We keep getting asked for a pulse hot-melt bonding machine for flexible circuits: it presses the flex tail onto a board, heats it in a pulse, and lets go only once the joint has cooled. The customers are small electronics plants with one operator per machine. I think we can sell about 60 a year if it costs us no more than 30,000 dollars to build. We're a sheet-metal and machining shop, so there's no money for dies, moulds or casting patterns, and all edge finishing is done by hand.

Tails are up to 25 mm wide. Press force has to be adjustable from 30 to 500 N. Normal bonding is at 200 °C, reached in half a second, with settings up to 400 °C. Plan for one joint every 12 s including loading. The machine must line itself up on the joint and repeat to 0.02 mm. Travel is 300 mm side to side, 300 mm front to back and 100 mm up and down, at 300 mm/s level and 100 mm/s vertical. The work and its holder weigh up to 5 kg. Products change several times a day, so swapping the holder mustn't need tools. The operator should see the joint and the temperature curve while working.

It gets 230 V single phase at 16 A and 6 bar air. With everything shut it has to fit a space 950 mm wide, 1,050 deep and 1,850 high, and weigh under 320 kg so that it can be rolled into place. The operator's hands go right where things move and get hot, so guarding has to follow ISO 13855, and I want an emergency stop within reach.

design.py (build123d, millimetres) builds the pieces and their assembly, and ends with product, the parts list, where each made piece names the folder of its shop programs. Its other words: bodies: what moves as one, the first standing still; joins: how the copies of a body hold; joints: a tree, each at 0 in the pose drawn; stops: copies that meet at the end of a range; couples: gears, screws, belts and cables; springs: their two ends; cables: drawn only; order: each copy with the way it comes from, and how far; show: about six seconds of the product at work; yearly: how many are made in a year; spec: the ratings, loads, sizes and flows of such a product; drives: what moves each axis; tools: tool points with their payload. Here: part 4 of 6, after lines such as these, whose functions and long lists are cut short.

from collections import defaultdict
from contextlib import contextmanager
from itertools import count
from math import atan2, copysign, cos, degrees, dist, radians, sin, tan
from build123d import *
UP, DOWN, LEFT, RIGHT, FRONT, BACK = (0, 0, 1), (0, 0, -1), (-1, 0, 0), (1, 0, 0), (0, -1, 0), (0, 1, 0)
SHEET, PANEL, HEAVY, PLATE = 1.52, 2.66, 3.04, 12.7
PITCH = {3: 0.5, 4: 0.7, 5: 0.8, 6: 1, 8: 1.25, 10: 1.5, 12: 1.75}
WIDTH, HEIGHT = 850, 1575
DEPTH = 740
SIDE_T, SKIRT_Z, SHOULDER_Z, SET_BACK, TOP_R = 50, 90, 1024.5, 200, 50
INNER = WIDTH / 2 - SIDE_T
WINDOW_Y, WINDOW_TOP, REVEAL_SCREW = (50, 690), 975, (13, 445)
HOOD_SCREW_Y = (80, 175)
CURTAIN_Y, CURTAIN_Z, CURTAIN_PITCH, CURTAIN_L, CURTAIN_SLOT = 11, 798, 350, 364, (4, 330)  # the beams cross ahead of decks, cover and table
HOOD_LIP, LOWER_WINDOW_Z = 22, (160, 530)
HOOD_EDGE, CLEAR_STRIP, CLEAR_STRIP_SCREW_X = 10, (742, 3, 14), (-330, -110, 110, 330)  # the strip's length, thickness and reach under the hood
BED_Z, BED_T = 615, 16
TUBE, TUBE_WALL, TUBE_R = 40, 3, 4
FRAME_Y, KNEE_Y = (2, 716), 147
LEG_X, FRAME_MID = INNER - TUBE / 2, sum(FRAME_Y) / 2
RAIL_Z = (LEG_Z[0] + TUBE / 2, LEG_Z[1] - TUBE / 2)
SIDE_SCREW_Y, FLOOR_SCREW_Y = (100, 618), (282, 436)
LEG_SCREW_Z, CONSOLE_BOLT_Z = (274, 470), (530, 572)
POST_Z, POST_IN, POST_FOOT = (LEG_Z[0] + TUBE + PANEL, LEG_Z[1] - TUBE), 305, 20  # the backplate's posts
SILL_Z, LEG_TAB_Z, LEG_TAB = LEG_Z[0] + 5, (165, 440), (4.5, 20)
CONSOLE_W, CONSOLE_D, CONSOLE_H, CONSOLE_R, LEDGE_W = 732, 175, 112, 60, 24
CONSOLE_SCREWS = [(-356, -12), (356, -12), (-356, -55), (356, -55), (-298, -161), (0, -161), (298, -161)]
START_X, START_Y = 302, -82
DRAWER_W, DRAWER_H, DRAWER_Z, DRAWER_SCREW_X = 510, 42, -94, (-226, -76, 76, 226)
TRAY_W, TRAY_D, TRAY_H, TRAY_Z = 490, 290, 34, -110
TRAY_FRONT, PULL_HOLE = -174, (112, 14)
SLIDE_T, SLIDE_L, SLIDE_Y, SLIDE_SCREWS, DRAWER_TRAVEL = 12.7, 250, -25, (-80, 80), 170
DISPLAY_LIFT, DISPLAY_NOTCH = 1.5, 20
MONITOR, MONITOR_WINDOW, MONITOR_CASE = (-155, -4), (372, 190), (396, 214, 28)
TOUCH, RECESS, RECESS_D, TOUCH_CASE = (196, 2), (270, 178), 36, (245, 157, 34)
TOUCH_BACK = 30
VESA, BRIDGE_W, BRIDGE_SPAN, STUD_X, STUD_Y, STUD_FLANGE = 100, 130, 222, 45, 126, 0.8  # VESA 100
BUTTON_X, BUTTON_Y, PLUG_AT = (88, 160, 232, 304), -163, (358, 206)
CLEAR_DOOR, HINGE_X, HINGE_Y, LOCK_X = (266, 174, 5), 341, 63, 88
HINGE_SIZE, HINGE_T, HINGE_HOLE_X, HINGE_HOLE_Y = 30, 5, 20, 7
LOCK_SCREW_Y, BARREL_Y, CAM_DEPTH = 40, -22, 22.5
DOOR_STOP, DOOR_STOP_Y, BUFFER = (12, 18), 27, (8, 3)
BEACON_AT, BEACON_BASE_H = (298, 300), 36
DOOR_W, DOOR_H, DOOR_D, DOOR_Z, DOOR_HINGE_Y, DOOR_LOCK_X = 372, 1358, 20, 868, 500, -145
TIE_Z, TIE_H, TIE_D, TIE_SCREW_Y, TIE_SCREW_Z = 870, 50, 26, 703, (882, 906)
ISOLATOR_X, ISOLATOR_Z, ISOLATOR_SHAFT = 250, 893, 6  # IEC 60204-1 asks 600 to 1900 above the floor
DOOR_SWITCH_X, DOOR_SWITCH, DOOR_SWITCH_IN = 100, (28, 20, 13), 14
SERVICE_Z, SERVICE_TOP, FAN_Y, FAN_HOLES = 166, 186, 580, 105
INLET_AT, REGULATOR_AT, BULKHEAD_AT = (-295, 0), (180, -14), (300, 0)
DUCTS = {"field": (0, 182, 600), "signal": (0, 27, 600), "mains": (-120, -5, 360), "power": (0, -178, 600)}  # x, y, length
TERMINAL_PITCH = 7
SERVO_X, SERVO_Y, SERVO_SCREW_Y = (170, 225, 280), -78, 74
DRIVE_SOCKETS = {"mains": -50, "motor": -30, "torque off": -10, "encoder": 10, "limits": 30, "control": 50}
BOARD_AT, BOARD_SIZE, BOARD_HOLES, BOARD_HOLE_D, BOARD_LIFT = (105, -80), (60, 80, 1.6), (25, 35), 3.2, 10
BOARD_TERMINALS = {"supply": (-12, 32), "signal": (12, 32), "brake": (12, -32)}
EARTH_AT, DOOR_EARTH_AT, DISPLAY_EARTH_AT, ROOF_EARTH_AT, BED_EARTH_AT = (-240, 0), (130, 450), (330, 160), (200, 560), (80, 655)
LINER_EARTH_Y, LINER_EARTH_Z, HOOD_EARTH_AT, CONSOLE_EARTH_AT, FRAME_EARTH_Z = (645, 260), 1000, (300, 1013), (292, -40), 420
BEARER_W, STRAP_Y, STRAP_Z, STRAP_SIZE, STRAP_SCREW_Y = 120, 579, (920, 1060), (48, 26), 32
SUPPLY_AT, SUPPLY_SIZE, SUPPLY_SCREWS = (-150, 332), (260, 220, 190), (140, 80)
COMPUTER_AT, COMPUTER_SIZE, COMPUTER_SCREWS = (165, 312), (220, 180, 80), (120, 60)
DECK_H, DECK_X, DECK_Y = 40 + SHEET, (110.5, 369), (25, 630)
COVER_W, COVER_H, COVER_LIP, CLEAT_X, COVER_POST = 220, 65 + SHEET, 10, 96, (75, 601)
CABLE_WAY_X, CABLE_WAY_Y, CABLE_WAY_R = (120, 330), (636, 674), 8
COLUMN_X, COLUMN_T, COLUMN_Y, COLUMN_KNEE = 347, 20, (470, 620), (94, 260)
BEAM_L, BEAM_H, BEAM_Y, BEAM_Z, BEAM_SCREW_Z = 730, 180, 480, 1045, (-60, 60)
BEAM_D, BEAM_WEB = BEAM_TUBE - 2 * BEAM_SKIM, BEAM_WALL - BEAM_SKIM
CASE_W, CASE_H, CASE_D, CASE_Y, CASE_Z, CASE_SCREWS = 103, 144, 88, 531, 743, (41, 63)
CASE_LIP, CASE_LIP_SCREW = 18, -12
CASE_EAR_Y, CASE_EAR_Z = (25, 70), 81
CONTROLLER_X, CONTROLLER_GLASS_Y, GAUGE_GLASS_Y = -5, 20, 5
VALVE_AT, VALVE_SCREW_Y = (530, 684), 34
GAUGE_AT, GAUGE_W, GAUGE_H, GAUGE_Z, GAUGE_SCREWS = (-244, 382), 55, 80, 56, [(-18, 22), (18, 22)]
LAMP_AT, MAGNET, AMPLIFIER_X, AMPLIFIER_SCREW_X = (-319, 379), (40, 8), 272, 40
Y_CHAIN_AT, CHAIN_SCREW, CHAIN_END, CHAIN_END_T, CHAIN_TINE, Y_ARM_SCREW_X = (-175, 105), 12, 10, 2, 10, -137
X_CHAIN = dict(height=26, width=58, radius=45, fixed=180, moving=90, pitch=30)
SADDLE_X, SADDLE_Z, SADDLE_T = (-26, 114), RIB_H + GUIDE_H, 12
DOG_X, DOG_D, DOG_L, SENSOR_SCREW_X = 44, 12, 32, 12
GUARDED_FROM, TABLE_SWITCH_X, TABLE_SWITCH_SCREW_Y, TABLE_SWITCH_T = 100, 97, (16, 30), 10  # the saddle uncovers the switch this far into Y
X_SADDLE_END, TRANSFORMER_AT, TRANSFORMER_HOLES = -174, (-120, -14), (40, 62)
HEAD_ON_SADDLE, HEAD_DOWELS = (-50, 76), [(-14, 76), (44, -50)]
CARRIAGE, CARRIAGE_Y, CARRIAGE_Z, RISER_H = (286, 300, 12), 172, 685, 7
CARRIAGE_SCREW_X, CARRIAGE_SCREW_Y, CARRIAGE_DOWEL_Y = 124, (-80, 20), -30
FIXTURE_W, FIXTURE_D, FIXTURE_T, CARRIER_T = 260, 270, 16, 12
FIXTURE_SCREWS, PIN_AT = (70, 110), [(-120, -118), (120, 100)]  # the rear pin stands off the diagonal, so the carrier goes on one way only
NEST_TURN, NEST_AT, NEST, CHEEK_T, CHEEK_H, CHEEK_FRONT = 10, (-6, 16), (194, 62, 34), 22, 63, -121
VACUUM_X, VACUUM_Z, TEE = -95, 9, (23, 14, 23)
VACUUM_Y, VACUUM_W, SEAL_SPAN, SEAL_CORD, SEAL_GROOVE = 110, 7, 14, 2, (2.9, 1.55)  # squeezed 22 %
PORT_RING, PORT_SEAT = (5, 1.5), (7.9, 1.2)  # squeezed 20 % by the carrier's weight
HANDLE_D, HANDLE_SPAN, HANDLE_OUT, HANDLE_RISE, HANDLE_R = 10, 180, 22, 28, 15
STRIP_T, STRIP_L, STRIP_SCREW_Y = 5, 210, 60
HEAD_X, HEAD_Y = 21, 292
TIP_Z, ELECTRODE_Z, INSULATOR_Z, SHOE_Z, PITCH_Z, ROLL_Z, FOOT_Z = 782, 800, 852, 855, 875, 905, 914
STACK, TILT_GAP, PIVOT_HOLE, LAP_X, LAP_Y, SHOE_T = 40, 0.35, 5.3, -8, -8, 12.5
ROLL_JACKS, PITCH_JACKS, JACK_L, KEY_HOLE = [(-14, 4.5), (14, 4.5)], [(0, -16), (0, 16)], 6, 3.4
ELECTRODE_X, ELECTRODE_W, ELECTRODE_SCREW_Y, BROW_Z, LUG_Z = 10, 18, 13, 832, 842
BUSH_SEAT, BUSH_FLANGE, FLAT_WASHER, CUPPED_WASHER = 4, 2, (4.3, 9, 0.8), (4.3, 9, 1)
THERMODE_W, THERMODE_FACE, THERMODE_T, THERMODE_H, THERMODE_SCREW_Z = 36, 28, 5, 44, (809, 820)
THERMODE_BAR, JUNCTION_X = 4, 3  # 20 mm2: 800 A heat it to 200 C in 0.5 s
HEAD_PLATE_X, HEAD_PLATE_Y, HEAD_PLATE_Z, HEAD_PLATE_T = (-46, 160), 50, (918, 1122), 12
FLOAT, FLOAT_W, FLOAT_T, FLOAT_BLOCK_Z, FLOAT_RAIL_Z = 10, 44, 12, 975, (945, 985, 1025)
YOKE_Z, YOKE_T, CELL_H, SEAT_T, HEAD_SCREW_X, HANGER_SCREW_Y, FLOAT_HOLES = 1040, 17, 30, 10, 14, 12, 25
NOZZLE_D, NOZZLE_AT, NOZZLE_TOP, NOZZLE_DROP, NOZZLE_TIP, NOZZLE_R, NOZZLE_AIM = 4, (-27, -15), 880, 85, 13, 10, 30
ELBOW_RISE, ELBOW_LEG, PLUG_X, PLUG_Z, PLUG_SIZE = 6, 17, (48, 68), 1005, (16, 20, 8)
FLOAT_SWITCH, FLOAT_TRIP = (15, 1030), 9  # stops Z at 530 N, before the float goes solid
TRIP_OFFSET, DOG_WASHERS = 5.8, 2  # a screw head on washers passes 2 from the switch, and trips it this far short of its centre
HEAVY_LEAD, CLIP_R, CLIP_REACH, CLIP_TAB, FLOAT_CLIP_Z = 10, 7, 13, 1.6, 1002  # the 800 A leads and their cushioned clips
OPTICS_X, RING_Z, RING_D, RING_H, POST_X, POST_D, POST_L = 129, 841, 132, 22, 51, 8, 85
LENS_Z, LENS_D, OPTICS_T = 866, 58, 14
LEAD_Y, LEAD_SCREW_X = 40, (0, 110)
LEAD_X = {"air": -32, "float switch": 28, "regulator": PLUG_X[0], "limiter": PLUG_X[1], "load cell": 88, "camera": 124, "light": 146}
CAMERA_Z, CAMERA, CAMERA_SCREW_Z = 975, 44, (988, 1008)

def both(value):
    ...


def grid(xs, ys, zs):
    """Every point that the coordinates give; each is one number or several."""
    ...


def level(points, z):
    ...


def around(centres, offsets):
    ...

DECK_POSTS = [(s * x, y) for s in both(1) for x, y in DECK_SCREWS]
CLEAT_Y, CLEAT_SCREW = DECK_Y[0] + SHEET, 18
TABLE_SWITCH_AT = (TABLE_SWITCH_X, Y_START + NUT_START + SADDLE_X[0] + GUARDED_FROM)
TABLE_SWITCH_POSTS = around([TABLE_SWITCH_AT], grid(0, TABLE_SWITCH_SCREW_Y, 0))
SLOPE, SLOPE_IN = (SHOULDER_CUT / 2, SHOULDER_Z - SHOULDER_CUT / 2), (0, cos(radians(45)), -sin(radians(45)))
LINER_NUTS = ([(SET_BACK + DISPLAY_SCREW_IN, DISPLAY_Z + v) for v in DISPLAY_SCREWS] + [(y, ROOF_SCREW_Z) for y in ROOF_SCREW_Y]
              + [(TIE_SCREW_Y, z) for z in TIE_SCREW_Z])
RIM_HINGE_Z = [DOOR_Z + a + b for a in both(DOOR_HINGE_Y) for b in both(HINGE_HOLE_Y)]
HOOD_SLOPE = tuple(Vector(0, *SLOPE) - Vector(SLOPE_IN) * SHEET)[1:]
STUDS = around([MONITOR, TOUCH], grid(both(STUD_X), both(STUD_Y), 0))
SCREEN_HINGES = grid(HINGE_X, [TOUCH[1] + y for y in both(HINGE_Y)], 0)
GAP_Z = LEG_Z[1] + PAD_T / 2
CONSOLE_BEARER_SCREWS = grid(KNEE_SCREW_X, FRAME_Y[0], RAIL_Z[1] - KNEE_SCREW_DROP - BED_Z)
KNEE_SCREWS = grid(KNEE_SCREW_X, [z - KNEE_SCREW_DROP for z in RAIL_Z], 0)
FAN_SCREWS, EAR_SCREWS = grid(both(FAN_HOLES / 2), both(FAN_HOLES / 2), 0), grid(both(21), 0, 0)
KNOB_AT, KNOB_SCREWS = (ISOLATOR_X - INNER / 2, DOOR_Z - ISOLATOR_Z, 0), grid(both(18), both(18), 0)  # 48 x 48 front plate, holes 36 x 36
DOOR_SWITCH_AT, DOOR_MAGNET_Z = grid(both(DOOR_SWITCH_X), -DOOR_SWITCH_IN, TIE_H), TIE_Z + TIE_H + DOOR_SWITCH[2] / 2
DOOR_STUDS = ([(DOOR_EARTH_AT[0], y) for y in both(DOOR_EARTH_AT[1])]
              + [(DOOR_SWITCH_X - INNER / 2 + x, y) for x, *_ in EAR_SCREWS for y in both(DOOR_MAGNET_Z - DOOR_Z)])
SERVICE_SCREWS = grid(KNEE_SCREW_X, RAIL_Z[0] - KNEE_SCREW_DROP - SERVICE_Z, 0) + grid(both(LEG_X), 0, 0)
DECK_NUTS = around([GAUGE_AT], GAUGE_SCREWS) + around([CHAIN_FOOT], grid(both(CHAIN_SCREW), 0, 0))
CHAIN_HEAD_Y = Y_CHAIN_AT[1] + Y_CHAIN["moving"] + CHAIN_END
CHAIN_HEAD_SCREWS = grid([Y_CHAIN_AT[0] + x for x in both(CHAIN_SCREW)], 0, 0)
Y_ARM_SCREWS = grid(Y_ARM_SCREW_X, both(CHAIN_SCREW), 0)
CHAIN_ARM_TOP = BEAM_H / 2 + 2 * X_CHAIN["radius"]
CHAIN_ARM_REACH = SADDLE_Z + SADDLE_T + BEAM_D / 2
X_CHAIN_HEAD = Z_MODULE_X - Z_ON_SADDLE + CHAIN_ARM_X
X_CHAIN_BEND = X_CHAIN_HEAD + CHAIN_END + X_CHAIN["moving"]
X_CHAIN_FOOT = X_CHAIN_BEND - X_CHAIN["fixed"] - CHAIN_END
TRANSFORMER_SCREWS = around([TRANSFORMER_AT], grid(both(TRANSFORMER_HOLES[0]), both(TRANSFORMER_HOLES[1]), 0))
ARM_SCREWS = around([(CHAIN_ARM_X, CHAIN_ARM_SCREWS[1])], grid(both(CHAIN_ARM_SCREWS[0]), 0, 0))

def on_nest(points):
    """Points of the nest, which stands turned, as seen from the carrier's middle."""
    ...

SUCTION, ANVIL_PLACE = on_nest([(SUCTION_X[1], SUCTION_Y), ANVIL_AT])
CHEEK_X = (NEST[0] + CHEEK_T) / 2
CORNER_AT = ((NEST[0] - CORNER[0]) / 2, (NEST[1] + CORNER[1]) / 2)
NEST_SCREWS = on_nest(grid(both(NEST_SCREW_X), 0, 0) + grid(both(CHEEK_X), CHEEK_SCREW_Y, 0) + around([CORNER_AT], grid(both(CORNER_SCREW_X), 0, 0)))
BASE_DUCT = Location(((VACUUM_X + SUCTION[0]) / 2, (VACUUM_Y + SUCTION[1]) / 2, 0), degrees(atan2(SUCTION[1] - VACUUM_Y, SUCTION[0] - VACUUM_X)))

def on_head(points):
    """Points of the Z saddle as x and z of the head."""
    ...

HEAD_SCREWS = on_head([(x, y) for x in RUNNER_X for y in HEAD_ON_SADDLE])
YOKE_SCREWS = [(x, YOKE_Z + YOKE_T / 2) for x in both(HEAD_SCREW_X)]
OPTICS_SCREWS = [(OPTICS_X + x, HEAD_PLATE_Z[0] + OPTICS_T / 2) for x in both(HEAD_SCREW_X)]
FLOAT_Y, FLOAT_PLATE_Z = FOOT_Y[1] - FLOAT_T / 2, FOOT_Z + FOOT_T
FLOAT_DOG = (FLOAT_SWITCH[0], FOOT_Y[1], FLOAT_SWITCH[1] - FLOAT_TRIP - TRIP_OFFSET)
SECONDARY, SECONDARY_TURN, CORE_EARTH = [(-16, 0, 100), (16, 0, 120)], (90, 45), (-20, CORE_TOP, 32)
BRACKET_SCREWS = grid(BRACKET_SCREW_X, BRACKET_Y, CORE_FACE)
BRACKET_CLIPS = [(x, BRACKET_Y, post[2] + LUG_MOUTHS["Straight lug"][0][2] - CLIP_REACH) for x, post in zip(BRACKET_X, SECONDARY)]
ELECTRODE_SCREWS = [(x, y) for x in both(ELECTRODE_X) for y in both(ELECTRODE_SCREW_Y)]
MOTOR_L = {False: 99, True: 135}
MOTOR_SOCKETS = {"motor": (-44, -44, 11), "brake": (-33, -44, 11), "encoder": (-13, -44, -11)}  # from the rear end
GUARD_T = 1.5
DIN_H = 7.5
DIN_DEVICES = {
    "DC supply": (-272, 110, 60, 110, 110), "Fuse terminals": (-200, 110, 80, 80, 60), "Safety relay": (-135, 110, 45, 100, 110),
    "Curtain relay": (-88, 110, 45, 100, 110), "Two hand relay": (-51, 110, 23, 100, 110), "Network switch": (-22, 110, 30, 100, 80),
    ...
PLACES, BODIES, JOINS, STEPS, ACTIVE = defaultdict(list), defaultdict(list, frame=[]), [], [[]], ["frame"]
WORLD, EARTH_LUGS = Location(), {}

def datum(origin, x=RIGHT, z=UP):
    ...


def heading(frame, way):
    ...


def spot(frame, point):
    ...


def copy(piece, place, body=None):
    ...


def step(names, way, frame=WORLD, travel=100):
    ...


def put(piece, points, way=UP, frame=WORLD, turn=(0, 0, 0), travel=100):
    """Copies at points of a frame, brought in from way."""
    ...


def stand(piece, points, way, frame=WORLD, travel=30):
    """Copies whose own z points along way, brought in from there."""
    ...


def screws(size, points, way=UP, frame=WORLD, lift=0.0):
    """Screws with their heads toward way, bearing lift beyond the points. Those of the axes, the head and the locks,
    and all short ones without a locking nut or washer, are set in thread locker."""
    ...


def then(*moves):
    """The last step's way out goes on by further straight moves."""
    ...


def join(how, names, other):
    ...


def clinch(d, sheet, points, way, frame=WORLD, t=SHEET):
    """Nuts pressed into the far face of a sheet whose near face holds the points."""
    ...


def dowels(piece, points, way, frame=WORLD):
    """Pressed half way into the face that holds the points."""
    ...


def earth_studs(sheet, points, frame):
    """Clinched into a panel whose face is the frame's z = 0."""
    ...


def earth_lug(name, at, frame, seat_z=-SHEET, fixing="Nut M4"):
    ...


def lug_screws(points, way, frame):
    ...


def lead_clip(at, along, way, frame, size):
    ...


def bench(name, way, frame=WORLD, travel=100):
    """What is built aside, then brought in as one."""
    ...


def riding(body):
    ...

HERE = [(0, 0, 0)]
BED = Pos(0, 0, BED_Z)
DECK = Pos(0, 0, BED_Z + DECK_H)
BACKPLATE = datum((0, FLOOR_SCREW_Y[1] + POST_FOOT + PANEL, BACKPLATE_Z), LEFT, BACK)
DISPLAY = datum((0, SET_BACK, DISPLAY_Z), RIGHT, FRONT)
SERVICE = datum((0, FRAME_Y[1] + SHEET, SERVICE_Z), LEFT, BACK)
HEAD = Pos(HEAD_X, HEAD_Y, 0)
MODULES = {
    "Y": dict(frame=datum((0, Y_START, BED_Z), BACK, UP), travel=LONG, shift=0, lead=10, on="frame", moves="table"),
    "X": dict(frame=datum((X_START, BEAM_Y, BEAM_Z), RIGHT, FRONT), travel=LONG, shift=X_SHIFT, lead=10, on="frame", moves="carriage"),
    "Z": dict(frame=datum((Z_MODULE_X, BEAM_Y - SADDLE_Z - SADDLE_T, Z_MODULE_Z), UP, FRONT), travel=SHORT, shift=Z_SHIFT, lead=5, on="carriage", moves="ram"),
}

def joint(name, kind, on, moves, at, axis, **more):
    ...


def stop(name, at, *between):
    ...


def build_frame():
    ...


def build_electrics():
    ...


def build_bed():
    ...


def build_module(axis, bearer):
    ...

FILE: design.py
def build_thermode():
    flanges = level(ELECTRODE_SCREWS, SHOE_Z + BUSH_SEAT + BUSH_FLANGE)
    with riding("thermode"), bench("thermode", DOWN):
        put("Level shoe", [(0, 0, SHOE_Z)], UP, HEAD)
        put("Insulating bush", flanges, UP, HEAD, (180, 0, 0))
        put("Insulator", [(0, 0, INSULATOR_Z)], DOWN, HEAD)
        electrodes = put("Electrode", grid(both(ELECTRODE_X), 0, ELECTRODE_Z), DOWN, HEAD)
        stand("Washer M4", flanges, UP, HEAD)
        stand("Cupped washer", around(flanges, [(0, 0, FLAT_WASHER[2])]), UP, HEAD)
        screws("Cap M4x20", flanges, UP, HEAD, FLAT_WASHER[2] + CUPPED_WASHER[2])
        join("glue", put("Separator", [(0, 0, ELECTRODE_Z)], DOWN, HEAD), electrodes[0])
        with bench("blade", FRONT):
            blade, = put("Thermode", [(0, THERMODE_T / 2, TIP_Z)], FRONT, HEAD, (90, 0, 0))
            join("weld", stand("Thermocouple", grid(both(JUNCTION_X), -THERMODE_T / 2, TIP_Z + THERMODE_BAR / 2), FRONT, HEAD), blade)
        screws("Button M4x12", grid(both(ELECTRODE_X), -THERMODE_T / 2, THERMODE_SCREW_Z), FRONT, HEAD)
        for s, lug, lean in ((-1, "Angled lug", 0), (1, "Straight lug", 45)):
            side = [(s * (ELECTRODE_X + ELECTRODE_W / 2), 0, LUG_Z)]
            put(lug, side, (s, 0, 0), HEAD, (lean, s * 90, 0))
            lug_screws(side, (s, 0, 0), HEAD)
        put("Nozzle clamp", [(0, 0, SHOE_Z)], LEFT, HEAD)
        screws("Cap M3x16", grid(-STACK / 2, both(4), SHOE_Z + 6), LEFT, HEAD, 11)
        put("Cooling nozzle", level([NOZZLE_AT], NOZZLE_TOP), DOWN, HEAD, (0, 0, NOZZLE_AIM))
        screws("Cap M3x10", level([NOZZLE_AT], SHOE_Z + 6), FRONT, HEAD, 10 + NOZZLE_D / 2)
        join("press", put("Air elbow", level([NOZZLE_AT], NOZZLE_TOP), UP, HEAD), "Cooling nozzle-1")  # a toothed collet grips the pipe


def put_jacks(tilt, on, points, z):
    """Two set screws whose tips bear at z."""
    for k, point in enumerate(level(points, z + JACK_L), 1):
        name = f"{tilt} jack {k}"
        with riding(name):
            put(f"Set screw M4x{JACK_L}", [point], DOWN, HEAD)
        joint(name, "screw", on, name, spot(HEAD, point), UP, pitch=PITCH[4], range=[0, 360])


def build_float():
    with riding("float"), bench("float", FRONT):
        put("Float foot", [(0, 0, FOOT_Z)], UP, HEAD)
        put("Float plate", [(0, FLOAT_Y, FLOAT_PLATE_Z)], UP, HEAD)
        for k in range(DOG_WASHERS):
            stand("Washer M5", around([FLOAT_DOG], [(0, k, 0)]), BACK, HEAD)
        screws("Cap M5x12", [FLOAT_DOG], BACK, HEAD, DOG_WASHERS)  # its head trips the float switch
        for s in both(1):
            lead_clip((s * FLOAT_W / 2, FLOAT_Y, FLOAT_CLIP_Z), (0, 0, s), (s, 0, 0), HEAD, "Button M4x10")
        put("Spring seat", [(0, 0, FLOAT_PLATE_Z)], UP, HEAD)
        screws("Cap M5x20", grid(both(HEAD_SCREW_X), FLOAT_Y, FOOT_Z) + [(0, 0, FOOT_Z)], DOWN, HEAD, -5.5)
        put("Level hanger", [(0, 0, ROLL_Z)], DOWN, HEAD)
        screws("Cap M4x20", grid(both(HEAD_SCREW_X), HANGER_SCREW_Y, FLOAT_PLATE_Z), UP, HEAD, -4.5)
        put_jacks("roll", "float", ROLL_JACKS, 2 * ROLL_Z - FOOT_Z - TILT_GAP)
        with riding("cross"):
            put("Level cross", [(0, 0, ROLL_Z)], DOWN, HEAD)
        screws("Cap M5x16", [(0, LAP_Y, ROLL_Z)], FRONT, HEAD)
        put_jacks("pitch", "cross", PITCH_JACKS, SHOE_Z + SHOE_T)
        build_thermode()
        with riding("cross"):
            screws("Cap M5x25", [(-STACK / 2, 0, PITCH_Z)], LEFT, HEAD)
    with riding("float"):
        screws("Cap M3x12", around([(0, FLOAT_Y - FLOAT_T / 2, FLOAT_BLOCK_Z)], grid(both(FLOAT_HOLES / 2), 0, both(FLOAT_HOLES / 2))), FRONT, HEAD, -3.5)


def build_head():
    back, optics = HEAD_PLATE_Y + HEAD_PLATE_T, HEAD * Pos(OPTICS_X, 0, 0)
    with riding("ram"):
        dowels("Z saddle-1", [(x, back, z) for x, z in on_head(HEAD_DOWELS)], FRONT, HEAD)
        with bench("head", FRONT):
            put("Head plate", [(0, HEAD_PLATE_Y, HEAD_PLATE_Z[0])], FRONT, HEAD)
            step([copy("Float rail", HEAD * datum((0, HEAD_PLATE_Y, FLOAT_RAIL_Z[1]), UP, FRONT))], FRONT)
            screws("Cap M3x12", grid(0, HEAD_PLATE_Y, FLOAT_RAIL_Z), FRONT, HEAD, 5.5)
            step([copy("Float block", HEAD * datum((0, HEAD_PLATE_Y, FLOAT_BLOCK_Z), UP, FRONT), "float")], DOWN)
            switch = HEAD * datum((FLOAT_SWITCH[0], HEAD_PLATE_Y, FLOAT_SWITCH[1]), RIGHT, FRONT)
            put("Axis sensor", HERE, UP, switch)
            screws("Cap M3x10", [(SENSOR_SCREW_X, 0, 4)], UP, switch)
            build_float()
            put("Force spring", [(0, 0, FLOAT_PLATE_Z + SEAT_T)], UP, HEAD)
            with bench("yoke", UP):
                put("Spring yoke", [(0, 0, YOKE_Z)], UP, HEAD)
                put("Load cell", [(0, 0, YOKE_Z - CELL_H)], DOWN, HEAD)
                screws("Cap M5x25", [(0, 0, YOKE_Z + YOKE_T)], UP, HEAD)
                stand("Spring seat", [(0, 0, YOKE_Z - CELL_H)], DOWN, HEAD)
            with bench("camera", FRONT):
                put("Optics bracket", [(0, 0, HEAD_PLATE_Z[0])], UP, optics)
                with bench("ring light", DOWN):
                    step([copy("Ring light", optics * Pos(0, 0, RING_Z)), copy("Ring light band", optics * Pos(0, 0, RING_Z + 2))], UP)
                    stand("Threaded rod M4x16", grid(both(POST_X), 0, RING_Z + RING_H + 8), UP, optics)
                    put("Light post", grid(both(POST_X), 0, RING_Z + RING_H), UP, optics)
                for s in both(1):
                    screws("Cap M4x8", [(s * (POST_X + POST_D / 2), 0, HEAD_PLATE_Z[0] + OPTICS_T / 2)], (s, 0, 0), optics, 8)
            screws("Cap M5x16", [(x, back, z) for x, z in YOKE_SCREWS + OPTICS_SCREWS], BACK, HEAD, -5.5)
            with riding("float"):  # the nut on this stud is the lower stop, and sets the spring's preload
                stand("Threaded rod M5x45", [(0, FLOAT_Y, YOKE_Z + YOKE_T + 9)], UP, HEAD, 70)
                stop_nut, = stand("Nylon nut M5", [(0, FLOAT_Y, YOKE_Z + YOKE_T)], UP, HEAD)
            for x in PLUG_X:
                plug = HEAD * datum((x, HEAD_PLATE_Y, PLUG_Z), RIGHT, FRONT)
                step([copy("Thermocouple socket", plug), copy("Thermocouple plug", plug)], FRONT)
                screws("Cap M3x16", [(0, PLUG_SIZE[1] / 2, PLUG_SIZE[2])], UP, plug)
            put("Camera block", [(0, 0, CAMERA_Z)], FRONT, optics)
            put("Camera", [(0, 0, CAMERA_Z)], FRONT, optics)
            screws("Cap M4x40", grid(0, back, CAMERA_SCREW_Z), BACK, optics, -4.5)
            put("Lens", [(0, 0, LENS_Z)], DOWN, optics)
        screws("Cap M5x20", [(x, HEAD_PLATE_Y, z) for x, z in HEAD_SCREWS], FRONT, HEAD)
        top = HEAD * Pos(0, 0, HEAD_PLATE_Z[1])
        guide, = put("Lead guide", HERE, UP, top)
        screws("Button M4x8", grid(LEAD_SCREW_X, HEAD_PLATE_Y + HEAD_PLATE_T / 2, SHEET), UP, top)
        join("snap", put("Grommet", grid(list(LEAD_X.values()), LEAD_Y, 0), UP, top), guide)
    joint("float", "slide", "ram", "float", spot(HEAD, (0, HEAD_PLATE_Y, FLOAT_BLOCK_Z)), UP, range=[0, FLOAT])
    stop("float", 0, stop_nut, "Spring yoke-1")
    stop("float", FLOAT, "Float plate-1", "Spring yoke-1")
    for tilt, on, moves, at, axis, lap in (("roll", "float", "cross", (0, 0, ROLL_Z), BACK, ["Level cross-1", "Level hanger-1"]),
                                           ("pitch", "cross", "thermode", (LAP_X, 0, PITCH_Z), RIGHT, ["Level shoe-1", "Level cross-1"])):
        joint(tilt, "hinge", on, moves, spot(HEAD, at), axis, range=[-1, 1], holds_by=lap, after={f"{tilt} jack {k}": 360 for k in (1, 2)})


def build_gantry():
    for k, x in enumerate(both(COLUMN_X), 1):
        dowels(f"Column-{k}", [(x, BEAM_Y + BEAM_D, BEAM_Z)], FRONT)
    put("Beam", [(0, BEAM_Y, BEAM_Z)], FRONT)
    stand("Cap screw M8x25", grid(both(COLUMN_X), BEAM_Y + BEAM_D - BEAM_WEB, [BEAM_Z + z for z in BEAM_SCREW_Z]), FRONT, travel=100)
    saddle = build_module("X", "Beam-1")
    build_module("Z", "X saddle-1")
    with riding("carriage"):
        put("Transformer", level([TRANSFORMER_AT], 0), UP, saddle)
        screws("Cap M5x12", TRANSFORMER_SCREWS, UP, saddle, 3)
        core = saddle * Pos(*TRANSFORMER_AT)
        earth_lug("transformer", (0, 0), core * datum(CORE_EARTH, RIGHT, FRONT), 0, "Button screw M4x8")
        with bench("lead bracket", FRONT):
            put("Lead bracket", HERE, UP, core)
            for at in BRACKET_CLIPS[::-1]:
                lead_clip(at, FRONT, LEFT, core, "Button M4x6")
        screws("Cap M4x10", BRACKET_SCREWS, UP, core, HEAVY)
        for post, turn in zip(SECONDARY, SECONDARY_TURN):
            put("Straight lug", [post], UP, core, (0, 0, turn))
        lug_screws(SECONDARY, UP, core)
        with bench("X chain arm", FRONT):
            arm = Pos(X_CHAIN_HEAD, BEAM_Y - SADDLE_Z - SADDLE_T, BEAM_Z)
            nuts = grid(0, [CHAIN_ARM_REACH + y for y in both(CHAIN_SCREW)], CHAIN_ARM_TOP)
            clinch(4, put("X chain arm", HERE, UP, arm)[0], nuts, DOWN, arm, HEAVY)
        screws("Cap M5x12", ARM_SCREWS, UP, saddle, HEAVY)
    top = Pos(0, BEAM_Y + BEAM_D / 2, BEAM_Z + BEAM_H / 2)
    step([copy("X chain foot", top * Pos(X_CHAIN_BEND, 0, 0)), copy("X chain loop", top * Pos(X_CHAIN_BEND, 0, 0), "carriage")], BACK)
    screws("Button M4x8", grid(X_CHAIN_FOOT, both(CHAIN_SCREW), 2), UP, top)
    with riding("carriage"):
        screws("Button M4x8", grid(X_CHAIN_HEAD, both(CHAIN_SCREW), 2 * X_CHAIN["radius"] + 2), UP, top)
    build_head()
    under = Pos(AMPLIFIER_X, BEAM_Y + BEAM_D / 2, BEAM_Z - BEAM_H / 2)
    put("Force amplifier", HERE, BACK, under)
    screws("Button M4x8", grid(both(AMPLIFIER_SCREW_X), 0, -2), DOWN, under)


CASE = Pos(COLUMN_X - COLUMN_T / 2, CASE_Y, CASE_Z)
VALVES = Pos(COLUMN_T / 2 - COLUMN_X, *VALVE_AT)


def build_bay():
    join("glue", put("Edge guard", grid(both(sum(CABLE_WAY_X) / 2), 0, 0), UP, BED, travel=20), "Bed-1")
    then((0, 150, 0))
    put("Deck spacer", level(DECK_POSTS, 0) + TABLE_SWITCH_POSTS, UP, BED)
    put("Cover spacer", grid(both(COVER_POST[0]), COVER_POST[1], 0), UP, BED)
    put("Cover cleat", grid(both(CLEAT_X), CLEAT_Y, 0), UP, BED)
    screws("Cap M5x25", grid(both(CLEAT_X), CLEAT_Y + CLEAT_SCREW, 14), UP, BED)
    put("Right deck", HERE, FRONT, DECK)
    with bench("left deck", FRONT):
        clinch(4, put("Left deck", HERE, UP, DECK)[0], DECK_NUTS, DOWN, DECK)
        bracket, = put("Gauge bracket", level([GAUGE_AT], 0), UP, DECK)
        screws("Button M4x8", DECK_NUTS[:2], UP, DECK, PANEL)
        face = DECK * datum((*GAUGE_AT, GAUGE_Z), RIGHT, FRONT)
        switch, glass = step([copy("Vacuum switch", face), copy("Vacuum switch glass", face * Pos(0, GAUGE_GLASS_Y, 5))], FRONT)
        JOINS.extend([[switch, bracket, "snap"], [glass, switch, "glue"]])
    screws("Button M4x8", level(DECK_POSTS, 0), UP, DECK)
    put("Table switch", level([TABLE_SWITCH_AT], -SHEET), UP, DECK)
    screws("Cap M4x12", TABLE_SWITCH_POSTS, UP, DECK, TABLE_SWITCH_T - SHEET - 4.5)
    build_module("Y", "Bed-1")
    put("Slide cover", [(0, 0, COVER_H)], FRONT, BED)
    screws("Button M4x8", grid(both(CLEAT_X), DECK_Y[0], 7), FRONT, BED)
    screws("Button M4x8", grid(both(COVER_POST[0]), COVER_POST[1], COVER_H), UP, BED)


def build_column_fittings():
    face = CASE * datum((-CASE_W / 2, -SHEET, 0), RIGHT, FRONT)
    corners = grid(both(CASE_SCREWS[0]), both(CASE_SCREWS[1]), 0)
    with bench("temperature controller", UP):
        clinch(4, put("Controller case", HERE, UP, CASE)[0], corners, DOWN, face * Pos(0, 0, -SHEET))
        front, = put("Controller front", HERE, UP, face)
        screws("Button M4x8", corners, UP, face)
        at = face * Pos(CONTROLLER_X, 0, 0)
        join("snap", step([copy("Temperature controller", at), copy("Controller glass", at * Pos(0, CONTROLLER_GLASS_Y, 5))], FRONT)[:1], front)
    screws("Button M4x8", grid(-SHEET, CASE_EAR_Y, both(CASE_EAR_Z)) + grid(-SHEET, CASE_LIP_SCREW, both(CASE_SCREWS[1])), LEFT, CASE)
    step([copy("Valve manifold", VALVES), *[copy("Solenoid valve", VALVES * Pos(x, 0, 14)) for x in (14, 38)]], BACK)
    screws("Button M4x12", grid(3, both(VALVE_SCREW_Y), 0), RIGHT, VALVES)
    straps = grid(COLUMN_T / 2 - COLUMN_X, STRAP_Y, STRAP_Z)
    put("Cable strap", straps, RIGHT)
    screws("Button M4x8", around(straps, grid(SHEET, both(STRAP_SCREW_Y), 0)), RIGHT)


TABLE = Pos(0, CARRIAGE_Y, CARRIAGE_Z + CARRIAGE[2])
CARRIER = TABLE * Pos(0, 0, FIXTURE_T)


def build_table():
    arm, bend = Pos(0, CHAIN_HEAD_Y, CARRIAGE_Z + CARRIAGE[2]), DECK * Location((*Y_CHAIN_AT, 0), (0, 0, -90))
    with riding("table"):
        dowels("Y saddle-1", grid(both(CARRIAGE_SCREW_X), CARRIAGE_DOWEL_Y, -CARRIAGE[2]), UP, TABLE)
        put("Carriage plate", [(0, 0, -CARRIAGE[2])], UP, TABLE)
        screws("Cap M5x16", grid(both(CARRIAGE_SCREW_X), CARRIAGE_SCREW_Y, -5.5), UP, TABLE)
        with bench("Y chain", UP):
            clinch(4, put("Y chain arm", HERE, UP, arm)[0], CHAIN_HEAD_SCREWS, UP, arm, HEAVY)
            step([copy("Y chain foot", bend, "frame"), copy("Y chain loop", bend)], LEFT)
            screws("Button M4x8", CHAIN_HEAD_SCREWS, DOWN, arm, CHAIN_END_T)
        screws("Button M4x10", Y_ARM_SCREWS, UP, arm, HEAVY)
        with bench("fixture base", UP):
            base, = put("Fixture base", HERE, UP, TABLE)
            for pin, at in zip(("Round pin", "Diamond pin"), PIN_AT):
                join("press", put(pin, level([at], FIXTURE_T), UP, TABLE, (0, 0, (Vector(PIN_AT[1]) - Vector(PIN_AT[0])).get_angle(Vector(RIGHT)))), base)
            put("Push fitting", [(VACUUM_X, FIXTURE_D / 2, VACUUM_Z)], BACK, TABLE)
            put("Base seal", [(0, 0, SEAL_GROOVE[1] / 2)], DOWN, TABLE * BASE_DUCT)
            put("Port seal", [(*SUCTION[:2], FIXTURE_T - PORT_SEAT[1] / 2)], UP, TABLE)
        screws("Cap M5x20", grid(both(FIXTURE_SCREWS[0]), both(FIXTURE_SCREWS[1]), FIXTURE_T - 5.5), UP, TABLE)
    screws("Button M4x8", DECK_NUTS[2:], UP, DECK, CHAIN_END_T)
    with riding("carrier"), bench("carrier", UP):
        carrier, = put("Carrier", HERE, UP, CARRIER)
        join("press", put("Jig bush", level(PIN_AT, 0), DOWN, CARRIER), carrier)
        join("glue", put("Anvil", [(*ANVIL_PLACE[:2], CARRIER_T)], UP, CARRIER, (0, 0, NEST_TURN)), carrier)
        put("Nest seal", [(*SUCTION[:2], CARRIER_T + SEAL_GROOVE[1] / 2)], UP, CARRIER, (0, 0, NEST_TURN))
        for piece, x, y in (("Nest", 0, 0), ("Left cheek", -CHEEK_X, 0), ("Right cheek", CHEEK_X, 0), ("Corner block", *CORNER_AT)):
            put(piece, on_nest([(x, y, CARRIER_T)]), UP, CARRIER, (0, 0, NEST_TURN))
        screws("Cap M5x20", NEST_SCREWS, DOWN, CARRIER, -5.5)
        for turn in (0, 180):
            edge = CARRIER * Rot(0, 0, turn) * Pos(FIXTURE_W / 2, 0, CARRIER_T / 2)
            with bench(f"handle at {turn}", RIGHT, edge):
                put("Handle strip", HERE, UP, edge)
                put("Handle", [(STRIP_T, 0, 0)], RIGHT, edge)
                screws("Sunk M4x12", grid(0, both(HANDLE_SPAN / 2), 0), LEFT, edge)
            screws("Button M4x12", grid(STRIP_T, both(STRIP_SCREW_Y), 0), RIGHT, edge)
    joint("carrier", "slide", "table", "carrier", spot(CARRIER, (*PIN_AT[0], 0)), UP, range=[0, 20], lifts_off=True, comes_out=True)
    stop("carrier", 0, carrier, base)


def build_lamp():
    at = DECK * Pos(*LAMP_AT)
    with bench("lamp", LEFT):
        base, _ = step([copy("Lamp base", at), copy("Gooseneck", at)], UP)
        magnet = join("glue", put("Lamp magnet", HERE, DOWN, at), base)
    join("magnet", magnet, "Left deck-1")

def build_side(s, name):
    mid, out = s * (INNER + SIDE_T / 2), (s, 0, 0)
    on_reveal = [(mid + s * REVEAL_SCREW[0], REVEAL_SCREW[1], BED_Z)]
    wall, studs = datum((s * (INNER + SHEET), 0, LINER_EARTH_Z), BACK, out), dict(zip([f"{name} housing"] + ["hood link"] * (s > 0), LINER_EARTH_Y))
    with bench(f"{name} housing", out):
        liner, = put("Side liner", [(s * (INNER + SHEET / 2), 0, 0)])
        clinch(4, liner, [(s * INNER, y, z) for y, z in LINER_NUTS], out)
        clinch(6, liner, grid(s * INNER, SIDE_SCREW_Y, RAIL_Z), out)
        earth_studs(liner, [(y, 0) for y in studs.values()], wall)
        front, = put("Front rim", [(mid, 0, 0)], out)
        clinch(4, front, grid(mid, HOOD_SCREW_Y, SHOULDER_Z), DOWN)
        clinch(4, front, [(mid, *SLOPE)], SLOPE_IN)
        with bench(f"{name} rear rim", BACK):
            rear, = put("Rear rim", [(mid, DEPTH - HEAVY / 2, 0)], BACK, turn=(0, 0, 90 - 90 * s))
            clinch(5, rear, grid(s * (INNER + HINGE_HOLE_X), DEPTH, RIM_HINGE_Z), FRONT, t=HEAVY)
        with bench(f"{name} reveal", out):
            reveal, = put("Bay reveal", [(mid, 0, BED_Z)])
            clinch(5, reveal, on_reveal, DOWN)
        rims = [front, rear, reveal] + put("Top rim", [(mid, 0, 0)], out) + put("Side sill", [(mid, 0, SILL_Z)], out)
        join("weld", rims, liner)
        join("weld", rims, put("Side skin", [(s * (WIDTH - SHEET) / 2, 0, 0)], out)[0])
        put("Light curtain", [(s * (INNER + SHEET), CURTAIN_Y, CURTAIN_Z)], DOWN, turn=(0, 90 - 90 * s, 0), travel=CURTAIN_Z - sum(LOWER_WINDOW_Z) / 2)
        then((0, 130, 0), (-s * 100, 0, 0))
        for stud, y in studs.items():
            earth_lug(stud, (y, 0), wall)
        screws("Button M4x8", grid(s * INNER, CURTAIN_Y, [CURTAIN_Z + z for z in both(CURTAIN_PITCH / 2)]), (-s, 0, 0))
        screws("Button M5x8", on_reveal)
        then((-s * 100, 0, 0))
    for y, end in zip(SIDE_SCREW_Y, both(200)):
        screws("Cap M6x12", grid(s * (INNER - TUBE_WALL), y, RAIL_Z), (-s, 0, 0))
        then((-s * 90, 0, 0), (0, 0, -60), (0, end, 0))


def build_lock(name, door, frame, thickness, cam_turn):
    barrel_at = frame * Pos(0, BARREL_Y, 0)
    pair = step([copy("Lock body", frame), copy("Lock barrel", barrel_at, name)], UP, frame)
    screws("Button M4x10" if thickness > SHEET else "Button M4x6", grid(0, both(LOCK_SCREW_Y), -thickness), DOWN, frame)
    with riding(name):
        put("Lock cam", [(0, 0, -CAM_DEPTH)], DOWN, barrel_at, (0, 0, cam_turn), HEAVY)
        then(heading(barrel_at * Rot(0, 0, cam_turn), (-25, 0, 0)), heading(frame, (0, 0, -100)))
        screws("Button M5x8", [(0, 0, -CAM_DEPTH - HEAVY)], DOWN, barrel_at)
    joint(name, "hinge", door, name, spot(barrel_at, (0, 0, 0)), heading(frame, UP), holds_by=pair)  # stops inside the lock allow a quarter turn


def hinge_screws(hinges, side, size, frame):
    screws(size, around(hinges, grid(side * HINGE_HOLE_X, both(HINGE_HOLE_Y), HINGE_T)), UP, frame)


def put_hinges(hinges, frame):
    for at in hinges:
        step([copy("Door leaf", frame * Pos(*at)), copy("Fixed leaf", frame * Pos(*at), "frame")], UP, frame)


def build_display():
    joint("screen door", "hinge", "frame", "screen door", spot(DISPLAY, (HINGE_X, 0, HINGE_T)), UP, range=[0, 180], after={"screen lock": 90})
    with bench("display", UP, travel=DISPLAY_LIFT):
        panel, = put("Display panel", HERE, UP, DISPLAY)
        recess, = join("weld", put("Screen recess", level([TOUCH], -SHEET - RECESS_D), DOWN, DISPLAY, (180, 0, 0)), panel)
        wall = DISPLAY * Pos(TOUCH[0] - RECESS[0] / 2, DOOR_STOP_Y, -CLEAR_DOOR[2] - BUFFER[1])
        tab, = join("weld", put("Door stop", HERE, UP, wall), recess)
        for stud in stand("Weld stud", around([*STUDS, DISPLAY_EARTH_AT], [(0, 0, -SHEET)]), DOWN, DISPLAY):
            join("weld", [panel], stud)
        clinch(5, panel, around(SCREEN_HINGES, grid(HINGE_HOLE_X, both(HINGE_HOLE_Y), 0)), DOWN, DISPLAY)
        earth_lug("display", DISPLAY_EARTH_AT, DISPLAY, -SHEET - STUD_FLANGE)
        buffer, = join("glue", put("Door buffer", [(DOOR_STOP[0] - BUFFER[0] / 2 - 1, 0, 0)], UP, wall, (180, 0, 0)), tab)
        with riding("screen door"), bench("screen door", FRONT):
            stop("screen door", 0, *put("Clear door", level([TOUCH], 0), UP, DISPLAY), buffer)
            put_hinges(SCREEN_HINGES, DISPLAY)
            hinge_screws(SCREEN_HINGES, -1, "Sunk M5x20", DISPLAY)
            for piece, lift in (("Washer M5", 0), ("Nylon nut M5", 1)):
                stand(piece, around(SCREEN_HINGES, grid(-HINGE_HOLE_X, both(HINGE_HOLE_Y), -CLEAR_DOOR[2] - lift)), DOWN, DISPLAY)
        hinge_screws(SCREEN_HINGES, 1, "Sunk M5x10", DISPLAY)
        with riding("screen door"):
            build_lock("screen lock", "screen door", DISPLAY * Pos(LOCK_X, TOUCH[1], 0), CLEAR_DOOR[2], 180)
        for piece, at, front, case in (("Monitor", MONITOR, SHEET, MONITOR_CASE), ("Touchscreen", TOUCH, TOUCH_BACK, TOUCH_CASE)):
            face = DISPLAY * Pos(*at, -front)
            with bench(piece.lower(), BACK):
                step([copy(piece, face), copy(f"{piece} glass", face)], BACK)
                put(f"{piece} bridge", level([at], -SHEET - STUD_FLANGE), DOWN, DISPLAY)
                screws("Button M4x8", grid(both(VESA / 2), both(VESA / 2), -case[2] - SHEET), DOWN, face)
        stand("Nut M4", around(STUDS, [(0, 0, -2 * SHEET - STUD_FLANGE)]), DOWN, DISPLAY)
        for x in BUTTON_X[:3]:
            step([copy(piece, DISPLAY * Pos(x, BUTTON_Y, z)) for piece, z in (("Button guard", 0), ("Guard lid", 0), ("Guarded button", GUARD_T))], FRONT)
        put("Stop button", [(BUTTON_X[3], BUTTON_Y, 0)], UP, DISPLAY)
        stand("Panel nut", grid(BUTTON_X, BUTTON_Y, -SHEET), DOWN, DISPLAY)
        join("snap", put("Hole plug", level([PLUG_AT], 0), UP, DISPLAY), panel)


def liner_screws(places, *onward):
    for s in both(1):
        screws("Button M4x8", [(s * (INNER - SHEET), y, z) for y, z in places], (-s, 0, 0))
        then(*onward)


def build_top():
    with bench("hood", UP):
        lip = datum((HOOD_EARTH_AT[0], SET_BACK - 0.5 - SHEET, HOOD_EARTH_AT[1]), UP, FRONT)
        earth_studs(put("Hood", HERE, UP)[0], [(0, 0)], lip)
        then((0, 0, -100))
        earth_lug("hood", (0, 0), lip)
        put("Clear strip", HERE, DOWN)
        screws("Button M4x12", grid(CLEAR_STRIP_SCREW_X, *HOOD_SLOPE), tuple(-Vector(SLOPE_IN)))
        for piece, lift in (("Washer M4", 0), ("Nylon nut M4", FLAT_WASHER[2])):
            stand(piece, around(grid(CLEAR_STRIP_SCREW_X, *SLOPE), [Vector(SLOPE_IN) * (CLEAR_STRIP[1] + lift)]), SLOPE_IN)
    screws("Button M4x8", grid(both(INNER + SIDE_T / 2), HOOD_SCREW_Y, SHOULDER_Z + SHEET))
    screws("Button M4x8", grid(both(INNER + SIDE_T / 2), *HOOD_SLOPE), tuple(-Vector(SLOPE_IN)))
    for s in both(1):
        screws("Cap M4x8", [(s * INNER, *LINER_NUTS[1])], (-s, 0, 0))
    build_display()
    then((0, -200, 0))
    liner_screws(LINER_NUTS[:1], (0, 150, 0), (0, 0, 600))
    with bench("rear tie", BACK):
        tie, isolator = Pos(0, DEPTH - DOOR_D, TIE_Z), datum((ISOLATOR_X, DEPTH - DOOR_D, ISOLATOR_Z), RIGHT, BACK)
        clinch(4, put("Rear tie", HERE, BACK, tie)[0], around(DOOR_SWITCH_AT, EAR_SCREWS), DOWN, tie)
        put("Door switch", DOOR_SWITCH_AT, UP, tie)
        screws("Button M4x8", around(DOOR_SWITCH_AT, EAR_SCREWS), UP, tie, 3)
        put("Isolator", [(0, 0, -SHEET)], DOWN, isolator)
        screws("Button M4x8", EAR_SCREWS, UP, isolator)
    liner_screws(LINER_NUTS[4:], (0, 0, -80), (0, 100, 0))
    with bench("roof", UP):
        earth_studs(put("Roof", [(0, 0, HEIGHT)])[0], [ROOF_EARTH_AT], Pos(0, 0, HEIGHT))
        earth_lug("roof", ROOF_EARTH_AT, Pos(0, 0, HEIGHT))
        step([copy("Beacon base", Pos(*BEACON_AT, HEIGHT)), copy("Beacon lens", Pos(*BEACON_AT, HEIGHT + BEACON_BASE_H))], UP)
        stand("Panel nut", level([BEACON_AT], HEIGHT - SHEET), DOWN)
    liner_screws(LINER_NUTS[2:4], (0, 0, -60), (0, 500, 0))


def build_console():
    knee = datum((0, KNEE_Y - SHEET, 0), RIGHT, FRONT)
    put("Knee panel", HERE, UP, knee)
    screws("Button M4x12", KNEE_SCREWS, UP, knee)
    put("Left leg cover", [(0, 0, SKIRT_Z)], FRONT)
    put("Right leg cover", [(0, 0, SKIRT_Z)], FRONT)
    screws("Button M4x12", grid(both(LEG_X), FRAME_Y[0] - SHEET, LEG_SCREW_Z), FRONT)
    with bench("console bearer", FRONT):
        bearer, = put("Console bearer", HERE, FRONT, BED)
        join("glue", stand("Cable bush", [(0, FRAME_Y[0] - PANEL, GAP_Z)], FRONT), bearer)
    screws("Button M4x12", CONSOLE_BEARER_SCREWS, FRONT, BED, PANEL)
    slide_y, x = [SLIDE_Y + y for y in SLIDE_SCREWS], TRAY_W / 2
    with bench("console", FRONT):
        skirt, = put("Console skirt", HERE, UP, BED)
        with bench("ledge", UP):
            ledge, = join("weld", put("Console ledge", [(0, 0, -PANEL)], UP, BED), skirt)
            clinch(4, ledge, level(CONSOLE_SCREWS, -PANEL), DOWN, BED, HEAVY)
        for side in ("Left", "Right"):
            hanger, = join("weld", put(f"{side} slide hanger", [(0, 0, -CONSOLE_H)], DOWN, BED), skirt)
        underside = BED * datum((*CONSOLE_EARTH_AT, -CONSOLE_H), RIGHT, DOWN)
        earth_studs(hanger, [(0, 0)], underside)
        earth_lug("console", (0, 0), underside)
        for s in both(1):
            at = BED * Location((s * (x + SLIDE_T), SLIDE_Y, DRAWER_Z), (0, 90 - 90 * s, 0))
            slide = step([copy("Slide outer", at), copy("Slide inner", at, "drawer")], DOWN)
            screws("Button M4x6", grid(s * (x + SLIDE_T + SHEET), slide_y, DRAWER_Z), (s, 0, 0), BED)
        with riding("drawer"):
            with bench("drawer", DOWN):
                tray, = put("Drawer tray", [(0, TRAY_FRONT + TRAY_D / 2, TRAY_Z)], UP, BED, (0, 180, 0))
                face = BED * datum((0, TRAY_FRONT - HEAVY, DRAWER_Z), RIGHT, FRONT)
                clinch(4, tray, grid(DRAWER_SCREW_X, 0, -HEAVY), DOWN, face)
                put("Drawer front", HERE, UP, face)
                screws("Button M4x10", grid(DRAWER_SCREW_X, 0, 0), UP, face)
                join("snap", put("Drawer pull", HERE, UP, face), tray)
                join("snap", stand("Grommet", [(0, TRAY_FRONT + TRAY_D - SHEET, DRAWER_Z)], BACK, BED), tray)
                join("rests", put("Keyboard", [(0, -75, TRAY_Z + SHEET)], UP, BED), tray)
            for s in both(1):
                screws("Button M4x6", grid(s * (x - SHEET), slide_y, DRAWER_Z), (-s, 0, 0), BED)
    for s in both(1):
        put("Console clamp", HERE, UP, datum((s * LEG_X, FRAME_Y[0] - SHEET, sum(CONSOLE_BOLT_Z) / 2), (s, 0, 0), FRONT), travel=10)
        then((-s * 40, 0, 0), (0, 0, 200))
        screws("Cap M6x20", grid(s * LEG_X, FRAME_Y[0] - SHEET, CONSOLE_BOLT_Z), FRONT, lift=HEAVY)
        then((-s * 40, 0, 0), (0, 0, 200))
    with bench("console top", UP):
        put("Console top", HERE, UP, BED)
        put("Start button", grid(both(START_X), START_Y, 0), UP, BED)
        put("Stop shroud", [(0, START_Y, 0)], UP, BED)
        put("Emergency stop", [(0, START_Y, 2)], UP, BED)
        stand("Panel nut", grid((-START_X, 0, START_X), START_Y, -PANEL), DOWN, BED)
    screws("Button M4x8", level(CONSOLE_SCREWS, 0), UP, BED)
    joint("drawer", "slide", "frame", "drawer", spot(at, (0, 0, 0)), FRONT, range=[0, DRAWER_TRAVEL])
    stop("drawer", 0, *slide)
    stop("drawer", DRAWER_TRAVEL, *slide)


def build_rear():
    hinges = grid(INNER / 2, both(DOOR_HINGE_Y), 0)
    for s, name in ((-1, "left door"), (1, "right door")):
        door = datum((s * INNER / 2, DEPTH, DOOR_Z), (s, 0, 0), BACK)
        joint(name, "hinge", "frame", name, (s * INNER, DEPTH + HINGE_T, DOOR_Z), (0, 0, -s), range=[0, 180], after={f"{name} lock": 90})
        with riding(name), bench(name, DOWN, travel=15):
            leaf, = put("Rear door", HERE, UP, door)
            join("weld", put("Door stile", [(SHEET - DOOR_W / 2, 0, -DOOR_D)], DOWN, door), leaf)
            earth_studs(leaf, DOOR_STUDS, door)
            earth_lug(name, (DOOR_EARTH_AT[0], s * DOOR_EARTH_AT[1]), door)
            clinch(5, leaf, around(hinges, grid(-HINGE_HOLE_X, both(HINGE_HOLE_Y), 0)), DOWN, door)
            clinch(4, leaf, around([KNOB_AT], KNOB_SCREWS), DOWN, door)
            magnet = datum((s * DOOR_SWITCH_X, DEPTH - SHEET, DOOR_MAGNET_Z), RIGHT, FRONT)
            put("Door magnet", HERE, UP, magnet)
            stand("Nylon nut M4", around(EAR_SCREWS, [(0, 0, 3)]), UP, magnet)
            fan = door * Pos(0, s * FAN_Y, 0)
            put("Fan", [(0, 0, -SHEET)], DOWN, fan)
            screws("Button M4x35", FAN_SCREWS, UP, fan)
            stand("Nylon nut M4", around(FAN_SCREWS, [(0, 0, -SHEET - 25)]), DOWN, fan)
            put_hinges(hinges, door)
            hinge_screws(hinges, -1, "Sunk M5x10", door)
            build_lock(f"{name} lock", name, datum(spot(door, (DOOR_LOCK_X, 0, 0)), LEFT, BACK), SHEET, 90)
        then((0, 60, 0))
        hinge_screws(hinges, 1, "Sunk M5x12", door)
        with riding(name):
            put("Isolator knob" if s > 0 else "Blanking plate", [KNOB_AT], UP, door)
            screws("Button M4x8", around([KNOB_AT], KNOB_SCREWS), UP, door, 3)
    with bench("service panel", BACK):
        panel, = put("Service panel", HERE, UP, SERVICE)
        clinch(3, panel, around([INLET_AT], EAR_SCREWS), DOWN, SERVICE)
        clinch(4, panel, around([REGULATOR_AT], EAR_SCREWS), DOWN, SERVICE)
        earth_studs(panel, [EARTH_AT], SERVICE)
        earth_lug("service panel", EARTH_AT, SERVICE)
        for piece, at, size in (("Mains inlet", INLET_AT, "M3x8"), ("Air regulator", REGULATOR_AT, "M4x8")):
            put(piece, level([at], 0), UP, SERVICE)
            screws(f"Button {size}", around([at], EAR_SCREWS), UP, SERVICE, 3)
        put("Air bulkhead", level([BULKHEAD_AT], 0), UP, SERVICE)
        stand("Panel nut", level([BULKHEAD_AT], -SHEET), DOWN, SERVICE)
    screws("Button M4x12", SERVICE_SCREWS, UP, SERVICE)


build_frame()
build_electrics()
build_bed()
build_column_fittings()
build_bay()
build_table()
build_gantry()
build_lamp()
build_side(-1, "left")
build_side(1, "right")
build_console()
build_top()
build_rear()


# ---------------------------------------------------------------- cables and air lines

CABLES, NEXT = [], defaultdict(count)
BLACK, GREY, TEAL, PINK, BLUE = "black rubber", "#8a8d90 plastic", "#14605c plastic", "#c85a78 plastic", "#2f62c4 plastic"
BROWN, RED, EARTH, LEAD = "#6b4226 plastic", "#c0281e plastic", "#9fc41e plastic", "#2a2a2e plastic"
LOOM_Z, RISER_Y, RISER_X, ATTIC_Z = POST_Z[1] + 18, sum(CABLE_WAY_Y) / 2, 27 - COLUMN_X, 1480
MARGIN_X, TIED_Y, TIED_Z, PORT_LEAD = 322, [FLOOR_SCREW_Y[0] + y for y in both(BEARER_W / 2)], POST_Z[1] + 4, 26
ARCH, HEAVY_ARCH_Z, HEAVY_ARCH_R = 70, 1190, 75


def cable(d, finish, *way):
    """Corners (x, y, z) or (x, y, z, radius), rounded as far as their legs allow; a body's name puts the following ones on that body."""
    body, corners = "frame", []
    for item in way:
        if isinstance(item, str):
            body = item
        else:
            corners.append((body, Vector(*item[:3]), item[3] if len(item) > 3 else 5 * d))
    legs = [b[1] - a[1] for a, b in zip(corners, corners[1:])]
    needs = [0, *(c[2] * tan(radians(a.get_angle(b)) / 2) for c, a, b in zip(corners[1:], legs, legs[1:])), 0]
    room = [min(1, leg.length / max(a + b, 1)) for leg, a, b in zip(legs, needs, needs[1:])]
    through = []
    for k, (body, corner, _) in enumerate(corners):
        sides = (max(k - 1, 0), min(k, len(legs) - 1))
        for side, sign in zip(sides, both(1)):
            along = legs[side].normalized()
            point = corner + along * sign * needs[k] * min(room[s] for s in sides)
            if not through or (point - Vector(through[-1][1])).length > 0.5:
                through.append([body, [round(v, 2) for v in point], [round(v, 4) for v in along]])
    CABLES.append({"d": d, "finish": finish, "through": through})


def socket(piece, point, way, lead=30, k=0):
    """The last two corners of a cable that ends on a copy."""
    return [spot(PLACES[piece][k], Vector(point) + Vector(way) * far) for far in (lead, 0)]


def terminal(device, side, k=None):
    """On the backplate: terminal k, or the next free one, on a device's upper (1) or lower (-1) shoulder."""
    x, y, w, h, d = DIN_DEVICES[device]
    k = next(NEXT[device, side]) if k is None else k
    assert k < w // TERMINAL_PITCH, f"{device} has no terminal left"
    return (x + TERMINAL_PITCH * (k - (w // TERMINAL_PITCH - 1) / 2), y + side * (h / 2 - 8), DIN_H + d - 18)


def drive_socket(axis, kind, aside=0):
    return (SERVO_X["XYZ".index(axis)] + aside, SERVO_Y + DRIVE_SOCKETS[kind], 145)


def sensor_input(axis, k):
    """The limits act on the drive itself; home goes to the PLC."""
    return terminal("PLC", 1) if k == 1 else drive_socket(axis, "limits", 5 * (k - 1))


def board_terminal(name):
    return tuple(Vector(*BOARD_AT, BOARD_LIFT + BOARD_SIZE[2]) + Vector(BOARD_TERMINALS[name]))


def into_duct(d, end, y, z):
    top = max(end[2] + 4 * d + 4, z + 8 * d, 54 + 4 * d)
    return [spot(BACKPLATE, p) for p in (end, (*end[:2], top), (end[0], y, top), (end[0], y, z))]


def panel_wire(d, finish, a, b, duct="signal"):
    """Between two terminals of the backplate, in the next free lane of a duct."""
    lane = next(NEXT[duct])
    y, z = DUCTS[duct][1] + 7 * (lane % 3 - 1), 9 + 5 * (lane // 3 % 8)
    cable(d, finish, *into_duct(d, a, y, z), *into_duct(d, b, y, z)[::-1])


def to_margin(d, end, x):
    """From a terminal along the nearest long duct, to the backplate's margin on the side of x."""
    lane = next(NEXT["loom", x > 0]) % 12
    duct = min((DUCTS[name][1] for name in ("field", "signal", "power")), key=lambda y: abs(y - end[1]))
    way = into_duct(d, end, duct, 10 + 3 * lane)
    return [*way, (copysign(MARGIN_X + 4 * (lane % 3), x), *way[-1][1:])]


def leave(d, end, x):
    """Up the margin to above the backplate, so that no loom hangs before the devices."""
    way = to_margin(d, end, x)
    return [*way, (*way[-1][:2], LOOM_Z)]


def aft(d, end, to):
    """From the margin along the cabinet's side to the rear."""
    return [*forward(to_margin(d, end, to[0][0]), to[0][1]), *to]


def to_door(d, end, door, to):
    """To the hinge's side, with a hanging loop that lets the door open."""
    x, y, z = to[0]
    way = forward(to_margin(d, end, x), y - 80)
    side = way[-1][0]
    return [*way, (side, y - 80, z), (side, y - 45, z), (side, y - 45, z - ARCH), door, (x, y, z - ARCH), *to]


def over_bearer(d, to):
    """Forward over the cable bearer, and down to a socket behind the knee panel."""
    x, y, _ = to[0]
    return [(x, TIED_Y[1], TIED_Z), (x, y, TIED_Z, 3.5 * d), *to]


def to_console(d, end, x, y):
    """Forward over the cable bearer, then between the bed and the frame's rails."""
    return [*leave(d, end, x), *grid(x, TIED_Y[::-1], TIED_Z), *grid(x, (KNEE_Y + TUBE + 10, y), GAP_Z)]


def supply_port(x):
    return socket("Pulse supply", (x, -SUPPLY_SIZE[1] / 2, 150), FRONT, PORT_LEAD)


def computer_port(x):
    return socket("Computer", (x, -COMPUTER_SIZE[1] / 2, 40), FRONT, PORT_LEAD)


def loom(d, end, x, y=RISER_Y):
    """Back from the margin to the foot of a riser; without a terminal, the foot alone."""
    return [*(leave(d, end, x) if end else []), (x, y, LOOM_Z)]


def bridge_way(across, layer):
    """Up the left column and through the X chain to the carriage."""
    x, y, chain_y, r = RISER_X + layer, STRAP_Y + across, BEAM_Y + BEAM_D / 2 + across, X_CHAIN["radius"] + layer
    z = BEAM_Z + (BEAM_H + X_CHAIN["height"]) / 2 - layer
    return [(x, y, 800), (x, y, z), (X_CHAIN_FOOT - 95, y, z), (X_CHAIN_FOOT - 35, chain_y, z),
            "carriage", (X_CHAIN_BEND + r, chain_y, z, r), (X_CHAIN_BEND + r, chain_y, z + 2 * r, r), (X_CHAIN_HEAD - 45 - across, chain_y, z + 2 * r)]


def to_carriage(d, end, across, layer):
    x = 28 - CABLE_WAY_X[1] + 6 * next(NEXT["left way"])
    return [*loom(d, end, x, RISER_Y + across), *grid(RISER_X + layer, RISER_Y + across, (690, 730)), *bridge_way(across, layer)]


def forward(way, y):
    return [*way, (way[-1][0], y, way[-1][2])]


def to_head(lead, way, x, y):
    """On from the X chain in an arch that gives Z its slack, through the lead guide, and down at x and y."""
    (start, _, z), guide_z = way[-1], HEAD_PLATE_Z[1]
    return [*forward(way, y), (start, y, z + ARCH), "ram", *grid(HEAD_X + LEAD_X[lead], HEAD_Y + LEAD_Y, (z + ARCH, guide_z - 22)), (x, y, guide_z - 58)]


def sensor_lead(axis, k):
    first = 3 * list(MODULES).index(axis)
    return socket("Axis sensor", (18, 6, 3.5), (0, 1, 0.3 * k), 12, first + k)


def motor_lead(axis, kind, lead=30):
    piece, k = {"Y": ("Servo motor", 0), "X": ("Servo motor", 1), "Z": ("Brake servo motor", 0)}[axis]
    return socket(piece, Vector(MOTOR_SOCKETS[kind]) + Vector(MOTOR_L[axis == "Z"], 0, 0), FRONT, lead, k)


def earth_lead(name, lead=30):
    return socket("Earth lug", (0, 10, 8), UP, lead, EARTH_LUGS[name])
